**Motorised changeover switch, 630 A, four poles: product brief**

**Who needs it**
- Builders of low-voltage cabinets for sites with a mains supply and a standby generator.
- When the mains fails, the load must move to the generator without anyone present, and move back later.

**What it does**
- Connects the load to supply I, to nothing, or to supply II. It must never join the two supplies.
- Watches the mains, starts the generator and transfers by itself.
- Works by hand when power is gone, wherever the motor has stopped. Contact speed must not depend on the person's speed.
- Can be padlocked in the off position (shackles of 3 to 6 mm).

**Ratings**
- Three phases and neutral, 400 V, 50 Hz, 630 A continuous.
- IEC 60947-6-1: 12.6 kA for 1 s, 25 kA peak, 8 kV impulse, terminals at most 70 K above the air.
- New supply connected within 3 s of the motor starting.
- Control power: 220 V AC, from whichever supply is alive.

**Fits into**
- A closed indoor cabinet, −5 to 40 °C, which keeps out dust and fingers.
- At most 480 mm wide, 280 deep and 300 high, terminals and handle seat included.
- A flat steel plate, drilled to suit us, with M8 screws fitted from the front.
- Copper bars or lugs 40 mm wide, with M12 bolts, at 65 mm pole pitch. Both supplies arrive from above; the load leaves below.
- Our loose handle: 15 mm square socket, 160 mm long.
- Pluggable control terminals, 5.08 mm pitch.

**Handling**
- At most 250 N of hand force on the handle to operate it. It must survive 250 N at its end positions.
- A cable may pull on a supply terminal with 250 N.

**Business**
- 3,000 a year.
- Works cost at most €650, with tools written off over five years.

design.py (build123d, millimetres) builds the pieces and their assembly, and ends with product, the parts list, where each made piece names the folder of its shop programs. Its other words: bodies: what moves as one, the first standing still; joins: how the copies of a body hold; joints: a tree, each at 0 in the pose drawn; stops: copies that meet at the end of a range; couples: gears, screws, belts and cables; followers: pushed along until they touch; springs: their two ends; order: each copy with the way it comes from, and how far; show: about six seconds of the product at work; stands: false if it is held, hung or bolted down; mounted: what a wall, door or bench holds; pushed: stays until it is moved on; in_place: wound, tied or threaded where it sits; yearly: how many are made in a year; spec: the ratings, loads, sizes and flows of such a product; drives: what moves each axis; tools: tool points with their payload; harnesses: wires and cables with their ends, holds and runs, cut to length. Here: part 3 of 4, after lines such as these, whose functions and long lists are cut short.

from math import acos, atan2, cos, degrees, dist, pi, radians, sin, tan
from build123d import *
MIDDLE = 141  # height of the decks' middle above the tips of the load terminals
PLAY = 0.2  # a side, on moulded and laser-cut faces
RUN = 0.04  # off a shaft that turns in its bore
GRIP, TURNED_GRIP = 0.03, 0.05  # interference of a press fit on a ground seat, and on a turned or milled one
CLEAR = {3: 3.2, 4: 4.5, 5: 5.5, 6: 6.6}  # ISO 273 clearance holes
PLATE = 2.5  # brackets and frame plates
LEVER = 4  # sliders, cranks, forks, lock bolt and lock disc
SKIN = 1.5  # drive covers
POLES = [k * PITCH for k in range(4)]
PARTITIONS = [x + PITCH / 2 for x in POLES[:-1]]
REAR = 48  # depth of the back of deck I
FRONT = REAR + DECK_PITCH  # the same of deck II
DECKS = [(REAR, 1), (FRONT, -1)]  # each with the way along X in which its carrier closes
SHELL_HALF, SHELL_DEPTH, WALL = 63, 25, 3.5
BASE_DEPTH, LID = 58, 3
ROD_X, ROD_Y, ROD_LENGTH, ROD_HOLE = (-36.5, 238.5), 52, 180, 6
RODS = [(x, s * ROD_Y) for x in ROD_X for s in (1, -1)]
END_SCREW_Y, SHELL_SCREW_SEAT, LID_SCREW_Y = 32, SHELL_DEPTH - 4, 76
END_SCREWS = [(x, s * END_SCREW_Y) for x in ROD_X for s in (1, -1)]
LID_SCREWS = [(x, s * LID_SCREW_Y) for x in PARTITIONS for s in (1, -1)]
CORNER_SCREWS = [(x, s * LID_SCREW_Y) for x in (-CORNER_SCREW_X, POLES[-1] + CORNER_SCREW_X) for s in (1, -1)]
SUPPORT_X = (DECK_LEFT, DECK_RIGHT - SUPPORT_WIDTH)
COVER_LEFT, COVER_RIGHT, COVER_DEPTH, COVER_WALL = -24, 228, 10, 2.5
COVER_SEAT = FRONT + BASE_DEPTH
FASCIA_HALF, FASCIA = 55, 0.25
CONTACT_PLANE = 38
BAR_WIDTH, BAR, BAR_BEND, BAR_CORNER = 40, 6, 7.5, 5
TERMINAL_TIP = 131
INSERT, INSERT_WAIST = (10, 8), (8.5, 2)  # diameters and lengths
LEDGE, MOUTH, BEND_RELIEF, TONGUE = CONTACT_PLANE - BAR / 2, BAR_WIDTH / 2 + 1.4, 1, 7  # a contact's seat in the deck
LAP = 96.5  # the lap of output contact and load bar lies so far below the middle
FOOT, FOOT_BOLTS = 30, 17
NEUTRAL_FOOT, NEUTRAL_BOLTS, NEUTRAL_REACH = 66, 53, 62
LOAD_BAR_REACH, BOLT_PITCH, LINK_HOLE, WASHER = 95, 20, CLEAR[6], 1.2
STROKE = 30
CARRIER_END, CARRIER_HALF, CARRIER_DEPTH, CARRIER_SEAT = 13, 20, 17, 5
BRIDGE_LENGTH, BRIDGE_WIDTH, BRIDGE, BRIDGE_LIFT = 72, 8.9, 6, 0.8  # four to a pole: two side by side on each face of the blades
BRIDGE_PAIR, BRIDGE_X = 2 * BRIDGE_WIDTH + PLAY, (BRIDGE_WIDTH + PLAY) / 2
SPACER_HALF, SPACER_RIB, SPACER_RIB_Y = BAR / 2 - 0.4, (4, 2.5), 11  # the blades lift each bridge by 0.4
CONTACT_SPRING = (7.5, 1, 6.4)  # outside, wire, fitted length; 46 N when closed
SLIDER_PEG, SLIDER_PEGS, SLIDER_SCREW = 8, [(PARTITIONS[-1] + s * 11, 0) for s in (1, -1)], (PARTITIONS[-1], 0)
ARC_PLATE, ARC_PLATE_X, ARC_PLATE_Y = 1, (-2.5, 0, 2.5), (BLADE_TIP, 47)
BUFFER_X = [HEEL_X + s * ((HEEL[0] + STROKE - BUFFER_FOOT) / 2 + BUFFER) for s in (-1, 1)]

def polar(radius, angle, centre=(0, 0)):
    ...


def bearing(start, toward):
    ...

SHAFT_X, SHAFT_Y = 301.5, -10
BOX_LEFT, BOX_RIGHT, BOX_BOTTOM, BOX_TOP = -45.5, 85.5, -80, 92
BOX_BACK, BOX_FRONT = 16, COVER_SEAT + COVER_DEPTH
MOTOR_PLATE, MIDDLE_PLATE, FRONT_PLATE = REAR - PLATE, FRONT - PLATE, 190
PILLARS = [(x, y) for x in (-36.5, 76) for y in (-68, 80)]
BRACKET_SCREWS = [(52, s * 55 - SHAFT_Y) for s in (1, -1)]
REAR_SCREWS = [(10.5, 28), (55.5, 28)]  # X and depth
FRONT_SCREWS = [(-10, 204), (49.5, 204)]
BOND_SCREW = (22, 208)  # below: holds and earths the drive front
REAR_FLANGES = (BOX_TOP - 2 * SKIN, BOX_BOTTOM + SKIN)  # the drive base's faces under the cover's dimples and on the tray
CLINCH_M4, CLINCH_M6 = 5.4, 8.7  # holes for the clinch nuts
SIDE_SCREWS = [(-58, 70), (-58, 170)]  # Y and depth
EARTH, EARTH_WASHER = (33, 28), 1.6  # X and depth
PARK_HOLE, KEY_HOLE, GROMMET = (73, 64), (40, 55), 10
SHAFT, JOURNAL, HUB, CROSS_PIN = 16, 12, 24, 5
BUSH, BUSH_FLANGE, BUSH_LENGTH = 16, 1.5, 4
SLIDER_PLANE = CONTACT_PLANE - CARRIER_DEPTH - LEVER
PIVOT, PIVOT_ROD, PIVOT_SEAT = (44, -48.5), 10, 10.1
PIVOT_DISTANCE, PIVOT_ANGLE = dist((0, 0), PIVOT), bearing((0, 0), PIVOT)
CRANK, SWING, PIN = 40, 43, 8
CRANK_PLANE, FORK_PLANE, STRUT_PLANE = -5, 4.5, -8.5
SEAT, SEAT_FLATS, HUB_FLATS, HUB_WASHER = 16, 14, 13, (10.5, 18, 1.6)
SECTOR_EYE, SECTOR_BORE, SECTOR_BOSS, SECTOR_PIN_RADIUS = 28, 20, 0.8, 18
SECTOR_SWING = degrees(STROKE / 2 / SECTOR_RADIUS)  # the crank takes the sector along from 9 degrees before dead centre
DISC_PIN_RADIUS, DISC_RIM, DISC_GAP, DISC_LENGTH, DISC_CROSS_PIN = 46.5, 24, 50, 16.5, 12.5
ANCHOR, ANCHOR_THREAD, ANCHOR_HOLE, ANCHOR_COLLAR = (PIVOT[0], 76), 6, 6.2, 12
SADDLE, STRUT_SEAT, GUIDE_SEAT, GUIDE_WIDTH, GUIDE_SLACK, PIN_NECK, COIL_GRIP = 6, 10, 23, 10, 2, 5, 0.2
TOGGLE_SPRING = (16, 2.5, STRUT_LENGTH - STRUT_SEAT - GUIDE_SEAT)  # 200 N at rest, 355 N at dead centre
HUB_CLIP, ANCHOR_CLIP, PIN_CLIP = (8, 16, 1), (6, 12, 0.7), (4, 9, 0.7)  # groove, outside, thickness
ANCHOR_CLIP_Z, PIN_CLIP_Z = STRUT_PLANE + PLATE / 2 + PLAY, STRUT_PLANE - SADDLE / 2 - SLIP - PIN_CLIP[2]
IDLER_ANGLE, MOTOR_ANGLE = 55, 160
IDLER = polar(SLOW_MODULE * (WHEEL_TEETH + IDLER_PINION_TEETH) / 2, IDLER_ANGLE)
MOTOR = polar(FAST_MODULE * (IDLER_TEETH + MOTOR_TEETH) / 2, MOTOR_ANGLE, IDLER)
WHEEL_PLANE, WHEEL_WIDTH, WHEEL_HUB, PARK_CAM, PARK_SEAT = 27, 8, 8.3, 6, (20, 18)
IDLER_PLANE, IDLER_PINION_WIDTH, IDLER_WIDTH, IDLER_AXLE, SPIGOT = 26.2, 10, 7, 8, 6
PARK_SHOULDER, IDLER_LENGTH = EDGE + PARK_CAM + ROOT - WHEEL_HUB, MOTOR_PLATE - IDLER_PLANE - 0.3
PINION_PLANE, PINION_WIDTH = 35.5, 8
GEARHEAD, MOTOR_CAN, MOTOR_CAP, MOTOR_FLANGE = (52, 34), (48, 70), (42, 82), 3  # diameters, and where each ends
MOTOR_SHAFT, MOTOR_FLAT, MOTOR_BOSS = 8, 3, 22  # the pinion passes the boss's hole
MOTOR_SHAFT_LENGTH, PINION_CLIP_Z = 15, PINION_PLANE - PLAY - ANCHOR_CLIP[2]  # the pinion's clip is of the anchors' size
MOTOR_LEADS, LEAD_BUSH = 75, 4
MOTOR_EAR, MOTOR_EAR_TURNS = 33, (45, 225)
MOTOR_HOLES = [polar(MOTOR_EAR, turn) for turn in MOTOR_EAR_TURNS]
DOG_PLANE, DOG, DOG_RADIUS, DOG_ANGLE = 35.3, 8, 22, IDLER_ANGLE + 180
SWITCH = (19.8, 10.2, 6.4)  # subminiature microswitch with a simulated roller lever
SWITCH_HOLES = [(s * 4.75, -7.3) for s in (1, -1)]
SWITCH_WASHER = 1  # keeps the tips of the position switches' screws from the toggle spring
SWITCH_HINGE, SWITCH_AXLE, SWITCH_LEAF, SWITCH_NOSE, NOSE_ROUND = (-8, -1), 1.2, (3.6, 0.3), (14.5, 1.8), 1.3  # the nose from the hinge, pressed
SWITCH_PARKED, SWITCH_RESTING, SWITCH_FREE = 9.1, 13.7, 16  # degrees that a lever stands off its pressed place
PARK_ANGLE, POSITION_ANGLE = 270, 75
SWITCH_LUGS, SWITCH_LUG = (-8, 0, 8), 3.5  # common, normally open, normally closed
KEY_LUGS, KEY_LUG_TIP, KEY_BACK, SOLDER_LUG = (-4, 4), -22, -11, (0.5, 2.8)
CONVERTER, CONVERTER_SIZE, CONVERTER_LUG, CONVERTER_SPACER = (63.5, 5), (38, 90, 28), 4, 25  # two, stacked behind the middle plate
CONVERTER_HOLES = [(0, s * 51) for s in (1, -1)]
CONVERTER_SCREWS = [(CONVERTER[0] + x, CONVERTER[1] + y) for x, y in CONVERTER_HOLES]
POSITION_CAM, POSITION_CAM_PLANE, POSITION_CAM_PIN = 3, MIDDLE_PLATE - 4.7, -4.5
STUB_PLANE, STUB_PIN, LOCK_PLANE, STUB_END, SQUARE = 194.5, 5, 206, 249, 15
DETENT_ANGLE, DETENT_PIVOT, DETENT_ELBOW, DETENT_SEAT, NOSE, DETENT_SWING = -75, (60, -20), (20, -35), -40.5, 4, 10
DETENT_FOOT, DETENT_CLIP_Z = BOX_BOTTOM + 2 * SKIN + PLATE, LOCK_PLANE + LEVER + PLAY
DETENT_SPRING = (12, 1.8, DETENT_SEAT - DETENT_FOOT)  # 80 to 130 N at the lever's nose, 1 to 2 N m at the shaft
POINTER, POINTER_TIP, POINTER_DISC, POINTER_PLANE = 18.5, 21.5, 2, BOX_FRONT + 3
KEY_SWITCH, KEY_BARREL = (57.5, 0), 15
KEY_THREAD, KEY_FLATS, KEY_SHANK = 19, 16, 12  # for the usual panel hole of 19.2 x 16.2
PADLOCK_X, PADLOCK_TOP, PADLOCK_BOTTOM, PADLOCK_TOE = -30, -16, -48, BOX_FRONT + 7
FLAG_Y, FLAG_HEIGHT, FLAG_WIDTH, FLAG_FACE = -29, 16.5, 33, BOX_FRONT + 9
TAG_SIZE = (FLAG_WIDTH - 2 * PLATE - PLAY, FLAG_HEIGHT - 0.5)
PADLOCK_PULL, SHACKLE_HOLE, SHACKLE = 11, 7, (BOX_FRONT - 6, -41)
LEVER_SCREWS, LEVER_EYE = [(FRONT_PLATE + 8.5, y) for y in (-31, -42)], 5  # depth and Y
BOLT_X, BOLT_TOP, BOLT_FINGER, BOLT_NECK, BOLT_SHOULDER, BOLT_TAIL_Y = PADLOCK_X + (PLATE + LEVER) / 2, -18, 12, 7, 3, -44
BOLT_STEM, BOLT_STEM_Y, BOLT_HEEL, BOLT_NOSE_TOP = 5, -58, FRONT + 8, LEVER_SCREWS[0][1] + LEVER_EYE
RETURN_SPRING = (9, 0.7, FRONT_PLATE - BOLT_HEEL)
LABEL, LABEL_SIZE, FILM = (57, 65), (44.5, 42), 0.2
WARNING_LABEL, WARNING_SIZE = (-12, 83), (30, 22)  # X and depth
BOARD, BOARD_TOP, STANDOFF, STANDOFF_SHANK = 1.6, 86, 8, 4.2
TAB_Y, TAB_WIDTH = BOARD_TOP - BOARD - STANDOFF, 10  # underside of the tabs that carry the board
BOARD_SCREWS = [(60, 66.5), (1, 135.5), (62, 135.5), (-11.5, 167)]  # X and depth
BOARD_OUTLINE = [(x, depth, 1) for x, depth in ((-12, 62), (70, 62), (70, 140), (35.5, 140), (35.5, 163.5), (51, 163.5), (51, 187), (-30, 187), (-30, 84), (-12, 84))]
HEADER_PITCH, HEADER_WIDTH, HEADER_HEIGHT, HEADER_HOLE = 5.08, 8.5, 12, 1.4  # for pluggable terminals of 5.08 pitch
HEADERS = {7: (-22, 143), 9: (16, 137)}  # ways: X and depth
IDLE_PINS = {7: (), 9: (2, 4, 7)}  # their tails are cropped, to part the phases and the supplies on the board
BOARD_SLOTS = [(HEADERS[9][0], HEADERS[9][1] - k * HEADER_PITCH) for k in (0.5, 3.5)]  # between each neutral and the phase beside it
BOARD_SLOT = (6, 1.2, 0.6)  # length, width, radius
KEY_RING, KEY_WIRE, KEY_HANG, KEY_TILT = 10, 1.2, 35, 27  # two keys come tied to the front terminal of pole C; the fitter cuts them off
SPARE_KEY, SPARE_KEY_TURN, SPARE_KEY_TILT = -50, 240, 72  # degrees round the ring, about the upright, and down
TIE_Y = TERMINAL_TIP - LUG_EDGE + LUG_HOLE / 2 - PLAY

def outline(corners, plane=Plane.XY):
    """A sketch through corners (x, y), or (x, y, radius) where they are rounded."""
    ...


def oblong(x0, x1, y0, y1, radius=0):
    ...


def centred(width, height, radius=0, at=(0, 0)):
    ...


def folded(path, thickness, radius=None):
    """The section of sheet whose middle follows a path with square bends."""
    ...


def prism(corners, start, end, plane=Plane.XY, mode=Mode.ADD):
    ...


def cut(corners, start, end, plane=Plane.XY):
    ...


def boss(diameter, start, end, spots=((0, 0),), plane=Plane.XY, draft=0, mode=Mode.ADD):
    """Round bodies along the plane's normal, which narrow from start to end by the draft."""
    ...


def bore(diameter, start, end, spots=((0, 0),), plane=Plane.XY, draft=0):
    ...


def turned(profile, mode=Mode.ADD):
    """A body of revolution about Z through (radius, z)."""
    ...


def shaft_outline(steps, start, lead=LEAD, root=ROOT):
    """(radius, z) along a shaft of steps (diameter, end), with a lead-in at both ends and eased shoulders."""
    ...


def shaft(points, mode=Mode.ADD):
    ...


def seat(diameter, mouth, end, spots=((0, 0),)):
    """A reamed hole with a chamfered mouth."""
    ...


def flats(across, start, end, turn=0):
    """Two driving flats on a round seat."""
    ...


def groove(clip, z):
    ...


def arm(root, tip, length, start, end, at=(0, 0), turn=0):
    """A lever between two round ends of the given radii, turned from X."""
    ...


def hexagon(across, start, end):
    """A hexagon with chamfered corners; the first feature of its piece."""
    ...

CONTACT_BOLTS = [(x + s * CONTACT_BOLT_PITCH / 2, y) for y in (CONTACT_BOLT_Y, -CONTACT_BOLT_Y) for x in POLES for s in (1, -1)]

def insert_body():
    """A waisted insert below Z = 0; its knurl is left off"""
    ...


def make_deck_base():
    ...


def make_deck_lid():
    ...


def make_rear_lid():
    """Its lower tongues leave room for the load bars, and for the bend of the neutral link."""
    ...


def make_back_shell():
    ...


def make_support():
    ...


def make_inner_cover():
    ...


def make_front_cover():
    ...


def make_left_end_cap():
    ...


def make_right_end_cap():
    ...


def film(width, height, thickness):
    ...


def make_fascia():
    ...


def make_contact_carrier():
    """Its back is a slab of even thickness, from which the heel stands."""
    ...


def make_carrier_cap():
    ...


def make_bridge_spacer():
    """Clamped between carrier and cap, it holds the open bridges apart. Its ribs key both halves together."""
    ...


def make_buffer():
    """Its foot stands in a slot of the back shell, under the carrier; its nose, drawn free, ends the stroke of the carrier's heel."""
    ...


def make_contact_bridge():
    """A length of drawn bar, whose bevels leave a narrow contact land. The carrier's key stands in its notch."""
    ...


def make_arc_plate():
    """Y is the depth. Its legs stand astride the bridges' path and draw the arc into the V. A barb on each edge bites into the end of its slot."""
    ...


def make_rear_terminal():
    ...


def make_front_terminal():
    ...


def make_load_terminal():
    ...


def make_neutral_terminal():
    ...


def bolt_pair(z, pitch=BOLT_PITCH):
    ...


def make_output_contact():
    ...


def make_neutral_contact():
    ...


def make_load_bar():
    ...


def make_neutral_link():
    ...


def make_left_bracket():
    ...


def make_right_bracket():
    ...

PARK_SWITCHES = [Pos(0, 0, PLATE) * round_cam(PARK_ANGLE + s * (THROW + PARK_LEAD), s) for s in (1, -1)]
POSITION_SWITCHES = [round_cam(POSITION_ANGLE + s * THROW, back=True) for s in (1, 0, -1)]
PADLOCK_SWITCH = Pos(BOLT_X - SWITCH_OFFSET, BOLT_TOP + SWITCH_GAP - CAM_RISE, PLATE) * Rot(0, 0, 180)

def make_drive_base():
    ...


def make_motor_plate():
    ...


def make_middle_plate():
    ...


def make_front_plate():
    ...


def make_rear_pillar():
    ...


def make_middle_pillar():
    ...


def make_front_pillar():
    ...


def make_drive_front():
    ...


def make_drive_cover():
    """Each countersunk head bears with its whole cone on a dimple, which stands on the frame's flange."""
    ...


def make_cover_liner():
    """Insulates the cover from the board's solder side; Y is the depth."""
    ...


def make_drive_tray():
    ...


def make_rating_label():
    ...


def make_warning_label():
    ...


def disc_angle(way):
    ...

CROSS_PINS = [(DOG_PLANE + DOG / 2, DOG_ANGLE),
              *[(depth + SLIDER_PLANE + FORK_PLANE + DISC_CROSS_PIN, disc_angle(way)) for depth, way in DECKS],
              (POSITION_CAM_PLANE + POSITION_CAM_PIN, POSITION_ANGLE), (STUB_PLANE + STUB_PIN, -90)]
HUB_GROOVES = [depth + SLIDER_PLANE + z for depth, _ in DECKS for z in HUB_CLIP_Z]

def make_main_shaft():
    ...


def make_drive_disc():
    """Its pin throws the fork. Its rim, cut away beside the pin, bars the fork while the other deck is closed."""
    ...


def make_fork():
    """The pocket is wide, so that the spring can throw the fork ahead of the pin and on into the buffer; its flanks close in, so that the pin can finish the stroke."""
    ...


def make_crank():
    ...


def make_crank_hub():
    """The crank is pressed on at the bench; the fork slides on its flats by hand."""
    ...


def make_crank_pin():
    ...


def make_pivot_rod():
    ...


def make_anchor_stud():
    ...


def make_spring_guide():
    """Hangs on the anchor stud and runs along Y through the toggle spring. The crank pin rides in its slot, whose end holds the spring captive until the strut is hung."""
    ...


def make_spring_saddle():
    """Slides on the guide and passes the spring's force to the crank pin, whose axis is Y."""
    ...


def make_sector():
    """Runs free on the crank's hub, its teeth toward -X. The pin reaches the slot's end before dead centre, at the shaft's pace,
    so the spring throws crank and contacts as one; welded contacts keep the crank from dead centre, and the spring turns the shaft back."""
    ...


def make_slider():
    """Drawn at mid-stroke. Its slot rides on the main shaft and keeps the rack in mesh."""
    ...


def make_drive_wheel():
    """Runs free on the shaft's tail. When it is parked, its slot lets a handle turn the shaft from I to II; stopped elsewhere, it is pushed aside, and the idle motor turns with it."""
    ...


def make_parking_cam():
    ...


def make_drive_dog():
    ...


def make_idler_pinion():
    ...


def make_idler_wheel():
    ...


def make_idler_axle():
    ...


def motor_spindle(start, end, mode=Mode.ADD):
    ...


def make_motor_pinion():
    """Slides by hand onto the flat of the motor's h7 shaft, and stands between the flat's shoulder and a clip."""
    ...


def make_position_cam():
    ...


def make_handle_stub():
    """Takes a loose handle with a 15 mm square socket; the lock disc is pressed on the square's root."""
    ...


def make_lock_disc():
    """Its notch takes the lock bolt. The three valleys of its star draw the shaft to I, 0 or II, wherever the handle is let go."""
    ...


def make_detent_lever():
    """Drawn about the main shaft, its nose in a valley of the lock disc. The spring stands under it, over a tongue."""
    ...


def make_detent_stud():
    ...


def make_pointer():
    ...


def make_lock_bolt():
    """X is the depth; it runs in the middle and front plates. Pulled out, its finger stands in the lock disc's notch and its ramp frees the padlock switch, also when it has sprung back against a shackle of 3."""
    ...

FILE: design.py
def make_padlock_lever():
    """X is the depth. Pulled out by its folded flag, it shows a hole for a padlock before the drive front."""
    heel, root, face = LEVER_SCREWS[0][0] - LEVER_EYE, FLAG_FACE - 2.5 * PLATE, FLAG_FACE - PLATE / 2
    low, high = FLAG_Y - FLAG_HEIGHT / 2, FLAG_Y + FLAG_HEIGHT / 2
    with BuildPart() as part:
        prism([(heel, PADLOCK_BOTTOM, 2), (PADLOCK_TOE, PADLOCK_BOTTOM, 2), (PADLOCK_TOE, low - PLATE, 2), (root, low - PLATE, 1), (root, low),
               (root, high), (BOX_FRONT - 2 * SKIN, PADLOCK_TOP, 2), (LOCK_PLANE + 2 * PLATE, high, 2), (heel, high, 2)], -PLATE / 2, PLATE / 2)
        prism(folded([(root, 0), (face, 0), (face, PLATE / 2 - FLAG_WIDTH)], PLATE), -high, -low, Plane.XZ)  # bent round one thickness
        bore(SHACKLE_HOLE, -PLATE, PLATE, [SHACKLE])
        bore(3, -PLATE, PLATE, LEVER_SCREWS)
    return part.part


def make_padlock_tag():
    return film(*TAG_SIZE, FILM)


def make_control_board():
    """Lies under the top of the box with its parts hanging down and the headers on its back; Y is the depth."""
    with BuildPart() as part:
        prism(BOARD_OUTLINE, 0, BOARD)
        bore(CLEAR[3], 0, BOARD, BOARD_SCREWS)
        for at in BOARD_SLOTS:
            cut(centred(*BOARD_SLOT, at), 0, BOARD)
        for ways, (x, depth) in HEADERS.items():
            bore(HEADER_HOLE, 0, BOARD, [(x, depth - y) for y in header_tails(ways).values()])
    return part.part


def coil(outside, wire, length):  # a coil spring's envelope at its fitted length
    with BuildPart() as part:
        boss(outside, 0, length)
        bore(outside - 2 * wire, 0, length)
    return part.part


def make_contact_spring():
    return coil(*CONTACT_SPRING)


def make_toggle_spring():
    return coil(*TOGGLE_SPRING)


def make_detent_spring():
    return coil(*DETENT_SPRING)


def make_return_spring():
    return coil(*RETURN_SPRING)


# Bought units
def make_motor_case():
    (head, head_end), (can, can_end), (cap, cap_end) = GEARHEAD, MOTOR_CAN, MOTOR_CAP
    with BuildPart() as part:
        shaft([(MOTOR_BOSS / 2, -PLATE), (MOTOR_BOSS / 2, 0), (head / 2, 0), (head / 2, head_end, 1), (can / 2, head_end), (can / 2, can_end, 2),
               (cap / 2, can_end), (cap / 2, cap_end, 2)])
        for turn in MOTOR_EAR_TURNS:
            arm(12, 5, MOTOR_EAR, 0, MOTOR_FLANGE, turn=turn)
        boss(8, 0, cap / 2 + LEAD_BUSH, [(0, MOTOR_LEADS)], Plane.YZ)
        bore(MOTOR_SHAFT + RUN, -PLATE, 12)
        bore(CLEAR[4], 0, MOTOR_FLANGE, MOTOR_HOLES)
    return part.part


def make_motor_shaft():
    with BuildPart() as part:
        boss(MOTOR_SHAFT, PINION_PLANE + PINION_WIDTH - REAR, 12)
        motor_spindle(-MOTOR_SHAFT_LENGTH, 0)
        groove(ANCHOR_CLIP, PINION_CLIP_Z - REAR)
    return part.part


def make_converter():
    with BuildPart() as part:
        prism(centred(*CONVERTER_SIZE[:2], 2), 0, CONVERTER_SIZE[2])
        prism(centred(12, dist(*CONVERTER_HOLES) + 12, 3), 0, CONVERTER_LUG)
        bore(CLEAR[4], 0, CONVERTER_LUG, CONVERTER_HOLES)
    return part.part


def make_microswitch():
    length, height, thickness = SWITCH
    with BuildPart() as part:
        prism(oblong(-length / 2, length / 2, -height, 0, 0.5), 0, thickness)
        for x in SWITCH_LUGS:
            prism(centred(*SOLDER_LUG, at=(x, thickness / 2)), height, height + SWITCH_LUG, Plane.XZ)
        bore(2.3, 0, thickness, SWITCH_HOLES)
        cut(centred(2, 2, at=SWITCH_HINGE), (thickness - SWITCH_LEAF[0] - PLAY) / 2, (thickness + SWITCH_LEAF[0] + PLAY) / 2)
        bore(SWITCH_AXLE + 0.1, 0, thickness, [SWITCH_HINGE])
    return part.part


def make_switch_lever():
    """Drawn about its hinge."""
    (width, leaf), (reach, rise) = SWITCH_LEAF, SWITCH_NOSE
    with BuildPart() as part:
        boss(2 * NOSE_ROUND, -width / 2, width / 2, [SWITCH_NOSE])
        cut(oblong(0, 2 * reach, 0, rise - 1.5 * leaf), -width / 2, width / 2)
        prism(folded([(0, 0), (0, rise - leaf), (reach, rise - leaf)], leaf), -width / 2, width / 2)
        boss(SWITCH_AXLE, -SWITCH[2] / 2, SWITCH[2] / 2)
    return part.part


def make_key_switch():
    with BuildPart() as part:
        shaft([(KEY_THREAD / 2, KEY_BACK), (KEY_THREAD / 2, 0), (12.5, 0), (12.5, 1.2, 0.5), (9.2, 6, 0.8), (8, 6), (8, 5)])
        flats(KEY_FLATS, KEY_BACK, 0, 90)
        bore(KEY_SHANK + 0.1, -10, 5)
        bore(KEY_BARREL + 0.1, 2, 5)
    return part.part


def make_key_contacts():
    with BuildPart() as part:
        shaft([(8, KEY_LUG_TIP + 4, 0.5), (8, KEY_BACK)])
        for x in KEY_LUGS:
            prism(centred(*SOLDER_LUG, at=(x, 0)), KEY_LUG_TIP, KEY_BACK)
    return part.part


def make_key_barrel():
    with BuildPart() as part:
        shaft(shaft_outline([(KEY_SHANK, 2.1), (KEY_BARREL, 6)], -10, root=0))
        bore(9.5, 6, 5.2, draft=60)
        cut([(-0.9, -4), (0.9, -4), (0.9, -1), (0.3, 0), (0.9, 1), (0.9, 4), (-0.9, 4), (-0.9, 1), (-1.5, 0), (-0.9, -1)], -8, 6)
    return part.part


def header_pins(ways):
    return [(k - (ways - 1) / 2) * HEADER_PITCH for k in range(ways)]


def header_tails(ways):
    return {pin: y for pin, y in enumerate(header_pins(ways), 1) if pin not in IDLE_PINS[ways]}


def make_header(ways):
    length, half = ways * HEADER_PITCH, HEADER_WIDTH / 2
    with BuildPart() as part:
        prism(centred(HEADER_WIDTH, length), 0, HEADER_HEIGHT)
        cut(oblong(1.2 - half, half - 2.4, -length, length), 3.5, HEADER_HEIGHT)
        bore(3.8, 3.5, HEADER_HEIGHT, [(half - 2.7, y) for y in header_pins(ways)])
        boss(1.2, 0, HEADER_HEIGHT - 1, [(0, y) for y in header_pins(ways)])
        boss(1.2, -3.5, 0, [(0, y) for y in header_tails(ways).values()])
    return part.part


def make_bush():
    with BuildPart() as part:
        boss(BUSH + GRIP, 0, BUSH_LENGTH)
        boss(BUSH + 4, -BUSH_FLANGE, 0)
        seat(JOURNAL, -BUSH_FLANGE, BUSH_LENGTH)
    return part.part


def make_insert():
    body = insert_body()
    with BuildPart() as part:
        add(body)
        bore(6, -INSERT[1], 0)
    return part.part


def make_grommet():
    inside, neck, lip = GROMMET / 2 - 1.5, GROMMET / 2, GROMMET / 2 + 1.5
    with BuildPart() as part:
        turned([(inside, -1.5, 0.6), (lip, -1.5, 0.6), (lip, 0), (neck, 0), (neck, PLATE), (lip, PLATE), (lip, PLATE + 1.5, 0.6), (inside, PLATE + 1.5, 0.6)])
    return part.part


def make_key_bow():
    with BuildPart() as part:
        prism([(-20, -8, 1), (-15, -13, 2), (4, -12, 5), (4, 4, 3.5), (-16, 2, 2)], -2, 2)
        bore(4.5, -2, 2)
    return part.part


def make_key_blade():
    with BuildPart() as part:
        bits = [(-23 - 2.5 * k, -1.8 - 1.2 * (k % 2)) for k in range(7)]
        prism([(-19.6, -7), (-17.4, -1.5), *bits, (-42, -5), (-40, -7)], -0.8, 0.8)
    return part.part


def make_key_ring():
    with BuildPart() as part:
        Torus(KEY_RING, KEY_WIRE / 2)
    return part.part


def make_key_tie():
    """X is the depth from the terminal's middle."""
    face, ring = BAR / 2 + 0.1, BAR / 2 + KEY_WIRE + 0.1
    with BuildPart() as part:
        inside = outline([(face, TIE_Y, 0.1), (face, TERMINAL_TIP, 0.1), (-face, TERMINAL_TIP, 0.1), (-ring, TIE_Y, 0.5)])
        extrude(offset(inside, 1, mode=Mode.PRIVATE), amount=1.25, both=True)
        extrude(inside, amount=1.25, both=True, mode=Mode.SUBTRACT)
        prism(centred(4.5, 4, 0.5, (-2, TERMINAL_TIP + 2.5)), -2.2, 2.2)
    return part.part


# Standard parts
def make_pan_screw(diameter, length, head, height, point=0.12):
    tip = point * diameter
    with BuildPart() as part:
        turned([(0, -length), (max(diameter / 2 - tip, diameter / 10), -length), (diameter / 2, tip - length), (diameter / 2, 0),
                (head / 2, 0), (head / 2, height, 0.55 * height), (0, height)])
        for size in ((head / 2, head / 8), (head / 8, head / 2)):
            cut(centred(*size), height / 3, height)
    return part.part


def make_countersunk_screw():
    with BuildPart() as part:
        turned([(0, -8), (1.6, -8), (2, -7.6), (2, -2.48), (4.48, 0), (0, 0)])
        cut([polar(1.45, 60 * k) for k in range(6)], -1.8, 0)
    return part.part


def make_hexagon_bolt(length):
    with BuildPart() as part:
        hexagon(10, 0, 4)
        turned([(0, -length), (2.4, -length), (3, 0.6 - length), (3, 0), (0, 0)])
    return part.part


def make_nut(diameter, across, height):
    with BuildPart() as part:
        hexagon(across, 0, height)
        bore(diameter, 0, height)
    return part.part


def make_lock_nut():
    with BuildPart() as part:
        hexagon(8, 0, 4.7)
        boss(7.5, 4.7, 6.2, draft=20)
        bore(5, 0, 6.2)
    return part.part


def make_ring(inside, outside, height):
    with BuildPart() as part:
        boss(outside, 0, height)
        bore(inside, 0, height)
    return part.part


def make_dowel(diameter, length):
    with BuildPart() as part:
        shaft(shaft_outline([(diameter, length)], 0, diameter / 10))
    return part.part

def make_spring_pin():
    """As fitted; its coils are drawn as one wall"""
    with BuildPart() as part:
        shaft(shaft_outline([(CROSS_PIN + GRIP, HUB)], 0))
        bore(0.6 * CROSS_PIN, 0, HUB)
    return part.part


def make_tie_rod():
    with BuildPart() as part:
        shaft(shaft_outline([(5, 0)], -ROD_LENGTH))
    return part.part


def make_clip(inside, outside, thickness):
    with BuildPart() as part:
        boss(outside, 0, thickness)
        bore(inside, 0, thickness)
        cut(oblong(0, outside, -0.42 * inside, 0.42 * inside), 0, thickness)
    return part.part


def make_clinch_nut(diameter, shank, outside, height):
    with BuildPart() as part:
        boss(outside, 0, height)
        boss(shank, -0.9, 0)
        bore(diameter, -0.9, height)
    return part.part


# Places
def on_panel(x, y, depth, turn=0):
    return Pos(x, -depth, MIDDLE + y) * Rot(90, 0, 0) * Rot(0, 0, turn)


def in_drive(x=0, y=0, depth=0, turn=0):
    return on_panel(SHAFT_X + x, SHAFT_Y + y, depth, turn)


def crank_pin(way):
    return polar(CRANK, 90 + way * SWING, PIVOT)


def strut_place(start, toward, depth):
    """Z runs from one eye of a strut toward the other."""
    return in_drive(*start, depth + SLIDER_PLANE + STRUT_PLANE, bearing(start, toward) - 90) * UPWARD


BACKWARD, UPWARD, DOWNWARD = Rot(0, 180, 0), Rot(-90, 0, 0), Rot(90, 0, 0)
RIGHTWARD, LEFTWARD = Rot(0, 90, 0), Rot(0, -90, 0)
BOX_INWARD = [(BOX_TOP, DOWNWARD), (BOX_BOTTOM, UPWARD)]
CARRIER_PLACES = [on_panel(-way * STROKE / 2, 0, depth + CONTACT_PLANE) for depth, way in DECKS]
BRIDGE_PLACES = [carrier * Pos(x, 0) * side * Rot(0, 0, turn) * Pos(BRIDGE_X, 0, SPACER_HALF)
                 for carrier in CARRIER_PLACES for side in (BACKWARD, Pos()) for x in POLES for turn in (0, 180)]
INSERT_PLACES = [on_panel(x, y, depth + LEDGE) for depth, _ in DECKS for x, y in CONTACT_BOLTS]
# The lower bolts of deck I clamp a link on each terminal
CONTACT_BOLT_PLACES = [on_panel(x, y, depth + LEDGE + BAR) for depth, _ in DECKS for x, y in CONTACT_BOLTS if y > 0 or depth == FRONT]
TERMINAL_BOLTS = [on_panel(x, y, REAR + LEDGE + 2 * BAR) for x, y in CONTACT_BOLTS if y < 0]
SWITCH_SEATS = [*[in_drive(depth=BOX_BACK) * p for p in PARK_SWITCHES], *[in_drive(depth=MIDDLE_PLATE) * p for p in (*POSITION_SWITCHES, PADLOCK_SWITCH)]]
# Each switch's job, what presses it, its lever's angle at 0, and whether it lies turned over
SWITCH_JOBS = [("parking switch I", "Parking cam-1", SWITCH_PARKED, False), ("parking switch II", "Parking cam-1", SWITCH_PARKED, True),
               ("position switch I", "Position cam-1", SWITCH_RESTING, False), ("position switch 0", "Position cam-1", 0, False),
               ("position switch II", "Position cam-1", SWITCH_RESTING, False), ("padlock switch", "Lock bolt-1", 0, True)]
ON_WASHERS = [n for n, job in enumerate(SWITCH_JOBS, 1) if job[1] == "Position cam-1"]
SWITCH_PLACES = [place * Pos(0, 0, SWITCH[2]) * BACKWARD if job[3] else place for place, job in zip(SWITCH_SEATS, SWITCH_JOBS)]
LEVER_PLACES = [place * Pos(*SWITCH_HINGE, SWITCH[2] / 2) * Rot(0, 0, job[2]) for place, job in zip(SWITCH_PLACES, SWITCH_JOBS)]
LINK_BOLTS = [on_panel(pole + x, -drop, FRONT + CONTACT_PLANE - z) * DOWNWARD
              for pole, (drop, bolts) in zip(POLES, [(LAP + BAR, FOOT_BOLTS)] * 3 + [(LAP, NEUTRAL_BOLTS)]) for x, z in bolt_pair(bolts)]
EARTH_BOLT = in_drive(EARTH[0], BOX_BOTTOM + SKIN - EARTH_WASHER, EARTH[1]) * DOWNWARD
ROD_ENDS = [*[on_panel(x, y, REAR - PLATE) * BACKWARD for x, y in RODS], *[on_panel(x, y, COVER_SEAT) for x, y in RODS]]
CONVERTER_DEPTHS = (MIDDLE_PLATE, MIDDLE_PLATE - CONVERTER_LUG - CONVERTER_SPACER)
DETENT_SPRING_PLACE = in_drive(BOND_SCREW[0], DETENT_FOOT, BOND_SCREW[1]) * UPWARD  # it stands over the bond screw's nut
RING_DEPTH, RING_Y = polar(-KEY_RING, KEY_HANG, (FRONT + CONTACT_PLANE - (BAR + KEY_WIRE) / 2, TIE_Y + KEY_WIRE / 2))
RING_PLACE = on_panel(POLES[2], RING_Y, RING_DEPTH) * Rot(90 - KEY_HANG, 0, 0)
KEY_PLACES = [on_panel(POLES[2] - KEY_RING, RING_Y, RING_DEPTH, KEY_TILT),
              Pos((RING_PLACE * Pos(*polar(KEY_RING, SPARE_KEY))).position) * Rot(90, SPARE_KEY_TURN, SPARE_KEY_TILT)]

if __name__ == "__main__":
    deck_base, back_shell, support, load_terminal = make_deck_base(), make_back_shell(), make_support(), make_load_terminal()
    rear_terminal, front_terminal, output_contact, load_bar = make_rear_terminal(), make_front_terminal(), make_output_contact(), make_load_bar()
    contact_carrier, carrier_cap, contact_bridge, contact_spring = make_contact_carrier(), make_carrier_cap(), make_contact_bridge(), make_contact_spring()
    bridge_spacer, buffer, key_bow, key_blade = make_bridge_spacer(), make_buffer(), make_key_bow(), make_key_blade()
    arc_plate, slider, drive_disc, fork, crank, crank_hub = make_arc_plate(), make_slider(), make_drive_disc(), make_fork(), make_crank(), make_crank_hub()
    pin, anchor_stud, spring_guide, spring_saddle, toggle_spring = make_crank_pin(), make_anchor_stud(), make_spring_guide(), make_spring_saddle(), make_toggle_spring()
    sector, sector_pin, slider_screw = make_sector(), make_dowel(PIN, 10), make_pan_screw(3, 25, 5.6, 2.4)
    rear_pillar, middle_pillar, front_pillar = make_rear_pillar(), make_middle_pillar(), make_front_pillar()
    microswitch, switch_lever, bush, grommet = make_microswitch(), make_switch_lever(), make_bush(), make_grommet()
    deck_screw, carrier_screw = make_pan_screw(4.2, 16, 8, 3.5, 0.8), make_pan_screw(3.5, 16, 6.6, 2.9, 0.8)
    frame_screw, pan_screw, board_screw, switch_screw = make_pan_screw(5, 10, 9.5, 3.7), make_pan_screw(4, 8, 8, 3.1), make_pan_screw(3, 8, 5.6, 2.4), make_pan_screw(2, 10, 4, 1.6)
    bracket_screw, switch_washer = make_pan_screw(5, 12, 9.5, 3.7), make_ring(2.2, 5, SWITCH_WASHER)
    cover_screw, link_bolt, conical_washer, tie_rod = make_countersunk_screw(), make_hexagon_bolt(14), make_ring(6.1, 12, WASHER), make_tie_rod()
    nut, anchor_nut, rod_washer, standoff, clinch_nut = make_lock_nut(), make_nut(6, 10, 5.2), make_ring(5.3, 10, 1), make_ring(3, STANDOFF_SHANK, STANDOFF), make_clinch_nut(4, CLINCH_M4, 7.9, 2)
    cross_pin, disc_pin, hub_clip, anchor_clip = make_spring_pin(), make_dowel(PIN, 16), make_clip(*HUB_CLIP), make_clip(*ANCHOR_CLIP)
    insert, pin_clip, converter, terminal_bolt, hub_washer = make_insert(), make_clip(*PIN_CLIP), make_converter(), make_hexagon_bolt(20), make_ring(*HUB_WASHER)
    converter_spacer, converter_screw = make_ring(4.3, 8, CONVERTER_SPACER), make_pan_screw(4, 40, 8, 3.1)

    assembly = Compound(children=[
        on_panel(0, 0, 0) * make_left_bracket(),  # Left bracket-1
        on_panel(0, 0, 0) * make_right_bracket(),  # Right bracket-1
        *[on_panel(0, 0, depth) * deck_base for depth, _ in DECKS],  # Deck base
        on_panel(0, 0, REAR) * make_rear_lid(),  # Rear lid-1
        on_panel(0, 0, FRONT) * make_deck_lid(),  # Deck lid-1
        *[on_panel(0, 0, depth) * back_shell for depth, _ in DECKS],  # Back shell
        *[on_panel(x, 0, REAR + BASE_DEPTH) * support for x in SUPPORT_X],  # Support
        on_panel(0, 0, REAR + BASE_DEPTH) * make_inner_cover(),  # Inner cover-1
        on_panel(0, 0, COVER_SEAT) * make_front_cover(),  # Front cover-1
        on_panel(0, 0, COVER_SEAT) * make_left_end_cap(),  # Left end cap-1
        on_panel(0, 0, COVER_SEAT) * make_right_end_cap(),  # Right end cap-1
        on_panel((COVER_LEFT + COVER_RIGHT) / 2, 0, BOX_FRONT - FASCIA) * make_fascia(),  # Fascia-1
        *[on_panel(x, y, depth) * deck_screw for depth in (REAR + BASE_DEPTH + COVER_WALL, COVER_SEAT) for x, y in LID_SCREWS],  # Deck screw
        *[on_panel(x, y, depth + SHELL_SCREW_SEAT) * BACKWARD * deck_screw for depth, _ in DECKS for x, y in END_SCREWS],  # Deck screw
        *[on_panel(x, y, depth) * deck_screw for spots, depth in ((CORNER_SCREWS, COVER_SEAT), (END_SCREWS, COVER_SEAT + COVER_WALL)) for x, y in spots],  # Deck screw
        *[on_panel(x, y, (REAR - PLATE + COVER_SEAT + ROD_LENGTH) / 2) * tie_rod for x, y in RODS],  # Tie rod
        *[place * rod_washer for place in ROD_ENDS],  # Rod washer
        *[place * Pos(0, 0, 1) * nut for place in ROD_ENDS],  # Nut

        *[on_panel(x, 0, REAR + CONTACT_PLANE) * rear_terminal for x in POLES],  # Rear terminal
        *[on_panel(x, 0, FRONT + CONTACT_PLANE) * front_terminal for x in POLES],  # Front terminal
        *[on_panel(x, 0, REAR + CONTACT_PLANE) * load_terminal for x in POLES[:-1]],  # Load terminal
        on_panel(POLES[-1], 0, REAR + CONTACT_PLANE) * make_neutral_terminal(),  # Neutral terminal-1
        *[on_panel(x, 0, FRONT + CONTACT_PLANE) * BACKWARD * output_contact for x in POLES[:-1]],  # Output contact
        on_panel(POLES[-1], 0, FRONT + CONTACT_PLANE) * BACKWARD * make_neutral_contact(),  # Neutral contact-1
        *[on_panel(x, 0, REAR + CONTACT_PLANE) * load_bar for x in POLES[:-1]],  # Load bar
        on_panel(POLES[-1], 0, REAR + CONTACT_PLANE) * make_neutral_link(),  # Neutral link-1
        *[place * insert for place in INSERT_PLACES],  # Insert
        *[place * conical_washer for place in (*LINK_BOLTS, EARTH_BOLT, *TERMINAL_BOLTS, *CONTACT_BOLT_PLACES)],  # Conical washer
        *[place * Pos(0, 0, WASHER) * link_bolt for place in (*LINK_BOLTS, *CONTACT_BOLT_PLACES)],  # Link bolt
        *[place * Pos(0, 0, WASHER) * terminal_bolt for place in TERMINAL_BOLTS],  # Terminal bolt
        EARTH_BOLT * Pos(0, 0, WASHER) * make_hexagon_bolt(12),  # Earth bolt-1
        EARTH_BOLT * BACKWARD * make_ring(6.4, 12, EARTH_WASHER),  # Earth washer-1
        EARTH_BOLT * Pos(0, 0, -EARTH_WASHER - PLATE) * BACKWARD * make_clinch_nut(6, CLINCH_M6, 11, 4),  # Earth nut-1
        *[on_panel(x + dx, 0, depth, turn) * Plane.YZ.location * arc_plate for depth, _ in DECKS for x in POLES for turn in (0, 180) for dx in ARC_PLATE_X],  # Arc plate
        *[on_panel(x, 0, depth + WALL, turn) * Plane.YZ.location * buffer for depth, _ in DECKS for x, turn in zip(BUFFER_X, (0, 180))],  # Buffer
        *[place * contact_carrier for place in CARRIER_PLACES],  # Contact carrier
        *[place * bridge_spacer for place in CARRIER_PLACES],  # Bridge spacer
        *[place * Rot(180, 0, 0) * carrier_cap for place in CARRIER_PLACES],  # Carrier cap
        *[place * Pos(x, 0, CARRIER_SEAT) * carrier_screw for place in CARRIER_PLACES for x in PARTITIONS[:-1]],  # Carrier screw
        *[place * Pos(*SLIDER_SCREW, CARRIER_SEAT) * slider_screw for place in CARRIER_PLACES],  # Slider screw, thread lock
        *[place * contact_bridge for place in BRIDGE_PLACES],  # Contact bridge
        *[place * Pos(0, 0, BRIDGE) * contact_spring for place in BRIDGE_PLACES],  # Contact spring
        *[place * Pos(0, 0, SLIDER_PLANE - CONTACT_PLANE) * slider for place in CARRIER_PLACES],  # Slider

        in_drive(depth=BOX_BACK) * make_drive_base(),  # Drive base-1
        in_drive(depth=MOTOR_PLATE) * make_motor_plate(),  # Motor plate-1
        in_drive(depth=MIDDLE_PLATE) * make_middle_plate(),  # Middle plate-1
        in_drive(depth=FRONT_PLATE) * make_front_plate(),  # Front plate-1
        *[in_drive(x, y, BOX_BACK + PLATE) * rear_pillar for x, y in PILLARS],  # Rear pillar
        *[in_drive(x, y, REAR) * middle_pillar for x, y in PILLARS],  # Middle pillar
        *[in_drive(x, y, FRONT) * front_pillar for x, y in PILLARS],  # Front pillar
        *[in_drive(x, y, BOX_BACK) * BACKWARD * frame_screw for x, y in PILLARS],  # Frame screw
        *[in_drive(x, y, FRONT_PLATE + PLATE) * frame_screw for x, y in PILLARS],  # Frame screw
        *[in_drive(x, y, BOX_BACK - PLATE) * BACKWARD * bracket_screw for x, y in BRACKET_SCREWS],  # Bracket screw
        *[in_drive(x, y, BOX_BACK + PLATE) * nut for x, y in BRACKET_SCREWS],  # Nut
        *[place * bush for place in (in_drive(depth=REAR) * BACKWARD, in_drive(depth=FRONT_PLATE))],  # Bush
        *[place * grommet for place in (in_drive(*PARK_HOLE, MOTOR_PLATE), in_drive(*KEY_HOLE, FRONT_PLATE))],  # Grommet
        in_drive() * make_drive_front(),  # Drive front-1
        in_drive() * make_drive_cover(),  # Drive cover-1
        in_drive(0, BOX_TOP - SKIN) * DOWNWARD * make_cover_liner(),  # Cover liner-1
        in_drive() * make_drive_tray(),  # Drive tray-1
        *[in_drive(x, BOX_TOP, depth) * UPWARD * cover_screw for x, depth in REAR_SCREWS + FRONT_SCREWS],  # Cover screw
        *[in_drive(BOX_RIGHT - 2 * SKIN, y, depth) * LEFTWARD * clinch_nut for y, depth in SIDE_SCREWS],  # Clinch nut
        *[in_drive(x, y, depth) * way * Pos(0, 0, PLATE) * clinch_nut for y, way in zip(REAR_FLANGES, (DOWNWARD, UPWARD)) for x, depth in REAR_SCREWS],  # Clinch nut
        *[in_drive(x, y, depth) * way * Pos(0, 0, 2 * SKIN + PLATE) * clinch_nut for y, way in BOX_INWARD for x, depth in FRONT_SCREWS],  # Clinch nut
        DETENT_SPRING_PLACE * clinch_nut,  # Clinch nut-11
        *[in_drive(x, y, FRONT) * clinch_nut for x, y in CONVERTER_SCREWS],  # Clinch nut
        *[in_drive(MOTOR[0] + x, MOTOR[1] + y, MOTOR_PLATE) * BACKWARD * clinch_nut for x, y in MOTOR_HOLES],  # Clinch nut
        *[in_drive(BOX_RIGHT, y, depth) * RIGHTWARD * pan_screw for y, depth in SIDE_SCREWS],  # Pan screw
        *[in_drive(x, BOX_BOTTOM, depth) * DOWNWARD * pan_screw for x, depth in REAR_SCREWS + FRONT_SCREWS],  # Pan screw
        in_drive(BOND_SCREW[0], BOX_BOTTOM + SKIN, BOND_SCREW[1]) * DOWNWARD * pan_screw,  # Pan screw-7
        in_drive(*LABEL, BOX_FRONT) * make_rating_label(),  # Rating label-1
        in_drive(WARNING_LABEL[0], BOX_TOP, WARNING_LABEL[1]) * UPWARD * make_warning_label(),  # Warning label-1

        in_drive() * make_main_shaft(),  # Main shaft-1
        *[in_drive(0, 0, depth, turn) * UPWARD * Pos(0, 0, -HUB / 2) * cross_pin for depth, turn in CROSS_PINS],  # Cross pin
        *[in_drive(0, 0, depth + SLIDER_PLANE + FORK_PLANE, disc_angle(way)) * drive_disc for depth, way in DECKS],  # Drive disc
        *[in_drive(*polar(DISC_PIN_RADIUS, disc_angle(way)), depth + SLIDER_PLANE + FORK_PLANE) * disc_pin for depth, way in DECKS],  # Disc pin
        *[in_drive(*PIVOT, depth + SLIDER_PLANE + FORK_PLANE + LEVER / 2, PIVOT_ANGLE + 90 + way * SWING) * Rot(0, 90 - 90 * way, 0) * Pos(0, 0, -LEVER / 2) * fork for depth, way in DECKS],  # Fork
        *[in_drive(*PIVOT, depth + SLIDER_PLANE, PIVOT_ANGLE + 90 + way * SWING) * crank_hub for depth, way in DECKS],  # Crank hub
        *[in_drive(*PIVOT, depth + SLIDER_PLANE + CRANK_PLANE, 90 + way * SWING) * crank for depth, way in DECKS],  # Crank
        *[in_drive(*crank_pin(way), depth + SLIDER_PLANE) * pin for depth, way in DECKS],  # Crank pin
        *[in_drive(*crank_pin(way), depth + SLIDER_PLANE + PIN_CLIP_Z, 90) * pin_clip for depth, way in DECKS],  # Pin clip
        *[in_drive(*PIVOT, depth + SLIDER_PLANE, way * SECTOR_SWING - 90) * sector for depth, way in DECKS],  # Sector
        *[in_drive(*polar(SECTOR_PIN_RADIUS, 90 + way * SWING, PIVOT), depth + SLIDER_PLANE + LEVER) * BACKWARD * sector_pin for depth, way in DECKS],  # Sector pin
        in_drive(*PIVOT) * make_pivot_rod(),  # Pivot rod-1
        *[in_drive(*PIVOT, depth + SLIDER_PLANE + FORK_PLANE + LEVER + PLAY) * hub_washer for depth, _ in DECKS],  # Hub washer
        *[in_drive(*PIVOT, z, 90) * hub_clip for z in HUB_GROOVES],  # Hub clip
        *[in_drive(*ANCHOR, depth + SLIDER_PLANE) * anchor_stud for depth, _ in DECKS],  # Anchor stud
        *[in_drive(*ANCHOR, depth - PLATE) * BACKWARD * anchor_nut for depth, _ in DECKS],  # Anchor nut
        in_drive(*DETENT_PIVOT, FRONT_PLATE) * BACKWARD * anchor_nut,  # Anchor nut-3
        *[strut_place(ANCHOR, crank_pin(way), depth) * DOWNWARD * spring_guide for depth, way in DECKS],  # Spring guide
        *[strut_place(crank_pin(way), ANCHOR, depth) * spring_saddle for depth, way in DECKS],  # Spring saddle
        *[strut_place(ANCHOR, crank_pin(way), depth) * Pos(0, 0, GUIDE_SEAT) * toggle_spring for depth, way in DECKS],  # Toggle spring
        *[in_drive(*ANCHOR, depth + SLIDER_PLANE + ANCHOR_CLIP_Z, -90) * anchor_clip for depth, _ in DECKS],  # Anchor clip
        in_drive(*DETENT_PIVOT, DETENT_CLIP_Z, -90) * anchor_clip,  # Anchor clip-3

        in_drive(*MOTOR, REAR) * make_motor_case(),  # Motor case-1
        in_drive(*MOTOR, REAR, MOTOR_ANGLE + 180) * make_motor_shaft(),  # Motor shaft-1
        *[in_drive(MOTOR[0] + x, MOTOR[1] + y, REAR + MOTOR_FLANGE) * pan_screw for x, y in MOTOR_HOLES],  # Motor screw, thread lock
        in_drive(*MOTOR, PINION_PLANE, MOTOR_ANGLE + 180) * make_motor_pinion(),  # Motor pinion-1
        in_drive(*MOTOR, PINION_CLIP_Z, MOTOR_ANGLE + 180) * anchor_clip,  # Pinion clip-1
        in_drive(*IDLER) * make_idler_axle(),  # Idler axle-1
        in_drive(*IDLER, IDLER_PLANE, IDLER_ANGLE) * make_idler_pinion(),  # Idler pinion-1
        in_drive(*IDLER, IDLER_PLANE + IDLER_PINION_WIDTH, IDLER_ANGLE) * make_idler_wheel(),  # Idler wheel-1
        in_drive(0, 0, WHEEL_PLANE, IDLER_ANGLE) * make_drive_wheel(),  # Drive wheel-1
        in_drive(0, 0, WHEEL_PLANE + PARK_SHOULDER - PARK_CAM, PARK_ANGLE) * make_parking_cam(),  # Parking cam-1
        in_drive(0, 0, DOG_PLANE, DOG_ANGLE) * make_drive_dog(),  # Drive dog-1
        in_drive(*polar(DOG_RADIUS, DOG_ANGLE), WHEEL_PLANE) * make_dowel(PIN, 22),  # Dog pin-1

        in_drive(0, 0, POSITION_CAM_PLANE, POSITION_ANGLE) * make_position_cam(),  # Position cam-1
        *[place * microswitch for place in SWITCH_PLACES],  # Microswitch
        *[place * switch_lever for place in LEVER_PLACES],  # Switch lever
        *[SWITCH_SEATS[n - 1] * Pos(*hole, SWITCH[2]) * switch_washer for n in ON_WASHERS for hole in SWITCH_HOLES],  # Switch washer
        *[place * Pos(*hole, SWITCH[2] + SWITCH_WASHER * (n in ON_WASHERS)) * switch_screw for n, place in enumerate(SWITCH_SEATS, 1) for hole in SWITCH_HOLES],  # Switch screw
        *[in_drive(*CONVERTER, depth) * BACKWARD * converter for depth in CONVERTER_DEPTHS],  # Converter
        *[in_drive(x, y, CONVERTER_DEPTHS[1]) * converter_spacer for x, y in CONVERTER_SCREWS],  # Converter spacer
        *[in_drive(x, y, CONVERTER_DEPTHS[1] - CONVERTER_LUG) * BACKWARD * converter_screw for x, y in CONVERTER_SCREWS],  # Converter screw
        in_drive(depth=STUB_PLANE) * make_handle_stub(),  # Handle stub-1
        in_drive(depth=LOCK_PLANE) * make_lock_disc(),  # Lock disc-1
        in_drive(depth=POINTER_PLANE) * make_pointer(),  # Pointer-1
        in_drive(*DETENT_PIVOT) * make_detent_stud(),  # Detent stud-1
        in_drive(depth=LOCK_PLANE) * make_detent_lever(),  # Detent lever-1
        DETENT_SPRING_PLACE * make_detent_spring(),  # Detent spring-1
        in_drive(PADLOCK_X) * LEFTWARD * make_padlock_lever(),  # Padlock lever-1
        in_drive(BOLT_X) * LEFTWARD * make_lock_bolt(),  # Lock bolt-1
        *[in_drive(BOLT_X + LEVER / 2, y, depth) * RIGHTWARD * board_screw for depth, y in LEVER_SCREWS],  # Lever screw, thread lock
        in_drive(BOLT_X, BOLT_STEM_Y, BOLT_HEEL) * make_return_spring(),  # Return spring-1
        in_drive(PADLOCK_X + 1.5 * PLATE + TAG_SIZE[0] / 2, FLAG_Y, FLAG_FACE) * make_padlock_tag(),  # Padlock tag-1
        in_drive(*KEY_SWITCH, BOX_FRONT) * make_key_switch(),  # Key switch-1
        in_drive(*KEY_SWITCH, BOX_FRONT) * make_key_contacts(),  # Key contacts-1
        in_drive(*KEY_SWITCH, BOX_FRONT) * make_key_barrel(),  # Key barrel-1
        in_drive(*KEY_SWITCH, BOX_FRONT - SKIN) * BACKWARD * make_nut(KEY_THREAD, 22, 3),  # Key switch nut-1
        *[in_drive(x, TAB_Y, depth) * UPWARD * standoff for x, depth in BOARD_SCREWS],  # Standoff
        in_drive(0, BOARD_TOP) * DOWNWARD * make_control_board(),  # Control board-1
        *[in_drive(x, BOARD_TOP, depth) * UPWARD * board_screw for x, depth in BOARD_SCREWS],  # Board screw
        in_drive(HEADERS[7][0], BOARD_TOP, HEADERS[7][1]) * UPWARD * make_header(7),  # Signal header-1
        in_drive(HEADERS[9][0], BOARD_TOP, HEADERS[9][1]) * UPWARD * make_header(9),  # Supply header-1
        on_panel(POLES[2], 0, FRONT + CONTACT_PLANE) * LEFTWARD * make_key_tie(),  # Key tie-1
        RING_PLACE * make_key_ring(),  # Key ring-1
        *[place * key_bow for place in KEY_PLACES],  # Key bow
        *[place * key_blade for place in KEY_PLACES],  # Key blade
    ])


# The product
OUT, IN, UP, DOWN, RIGHT, LEFT = [0, -1, 0], [0, 1, 0], [0, 0, 1], [0, 0, -1], [1, 0, 0], [-1, 0, 0]
SIDES = [(k + 1, name, depth, way) for k, (name, (depth, way)) in enumerate(zip(("I", "II"), DECKS))]
GREY, GREY_PAINT, ZINC, SILVER = "#8f9192 plastic", "#919394 paint", "zinc steel", "silver"
GEARMOTOR = "DC gear motor 24 V 60 W, two planetary stages of 45 to 1, not self-locking, 80 rpm, 4 N m, short duty, shaft with flat and clip groove"
MICROSWITCH = "subminiature microswitch 250 V 5 A, changeover, simulated roller lever, trips at 10.7 +- 0.8, overtravel 1.2"
KEY_SWITCH_UNIT = "key switch 19 mm 250 V 2 A, two detented positions"


def spot(place, z=0):
    return list((place * Pos(0, 0, z)).position)


def heading(place):
    return list(place.z_axis.direction)


def copies(name, count, first=1):
    return [f"{name}-{first + k}" for k in range(count)]


def of_deck(name, count, n, before=0):
    return copies(name, count, before + (n - 1) * count + 1)


def put(names, way=None, travel=30):
    step = {"put": [names] if isinstance(names, str) else names}
    return {**step, "from": way, "travel": travel} if way else step


def made(material, finish, *names):
    return {name: {"folder": name.lower().replace(" ", "_"), "material": material, "finish": finish} for name in names}


def thread(male, diameter, pitch, start, end, at=(0, 0)):
    return {"male": male, "d": diameter, "pitch": pitch, "from": [*at, start], "to": [*at, end]}


def joint(name, kind, place, axis, travel=None, on="frame", **more):
    return {"name": name, "type": kind, "on": on, "moves": name, "at": spot(place), "axis": axis, **({"range": sorted(travel)} if travel else {}), **more}


def cross_pin_step(n):
    return put(f"Cross pin-{n}", heading(in_drive(turn=CROSS_PINS[n - 1][1]) * UPWARD), HUB + 1)


def switch_steps(first, count, way):
    return [step for n in range(first, first + count) for step in
            (put([f"Microswitch-{n}", f"Switch lever-{n}"], way, 15),
             *([put(of_deck("Switch washer", 2, ON_WASHERS.index(n) + 1), way, 15)] if n in ON_WASHERS else []), put(of_deck("Switch screw", 2, n), way, 15))]

def deck_steps(n):
    bridges, springs = of_deck("Contact bridge", 16, n), of_deck("Contact spring", 16, n)
    if n == 1:
        fixed = [put([*copies("Rear terminal", 4), *copies("Load terminal", 3), "Neutral terminal-1"], OUT), put([*copies("Load bar", 3), "Neutral link-1"], OUT)]
        bolts = copies("Terminal bolt", 8) + copies("Link bolt", 8, 9)
    else:
        fixed = [put([*copies("Front terminal", 4), *copies("Output contact", 3), "Neutral contact-1"], OUT, 80)]
        bolts = copies("Link bolt", 16, 17)
    return [
        {"group": f"carrier {n}", "steps": [
            put(f"Contact carrier-{n}"), put(springs[:8], OUT), put(bridges[:8:2], OUT), put(bridges[1:8:2], OUT), put(f"Bridge spacer-{n}", OUT),
            put(bridges[8::2], OUT), put(bridges[9::2], OUT), put(springs[8:], OUT), put(f"Carrier cap-{n}", OUT), put(of_deck("Carrier screw", 2, n), OUT)]},
        {"group": f"shell {n}", "steps": [put(f"Back shell-{n}"), put(of_deck("Buffer", 2, n), OUT)]},
        {"group": f"deck {n}", "steps": [
            put(of_deck("Insert", 16, n)), put(f"Deck base-{n}", IN), put(of_deck("Arc plate", 24, n), OUT, 35), *fixed,
            put(of_deck("Conical washer", 16, n, 9), OUT), put(bolts, OUT), put(f"@carrier {n}", OUT, 60),
            put(f"Slider-{n}", IN, 10), put(f"Slider screw, thread lock-{n}", OUT, 40), put("Rear lid-1" if n == 1 else "Deck lid-1", OUT),
            put("Inner cover-1" if n == 1 else copies("Deck screw", 4, 21), OUT), put(of_deck("Deck screw", 6, n), OUT),
            put(f"@shell {n}", IN), put(of_deck("Deck screw", 4, n, 12), IN, 40)]}]
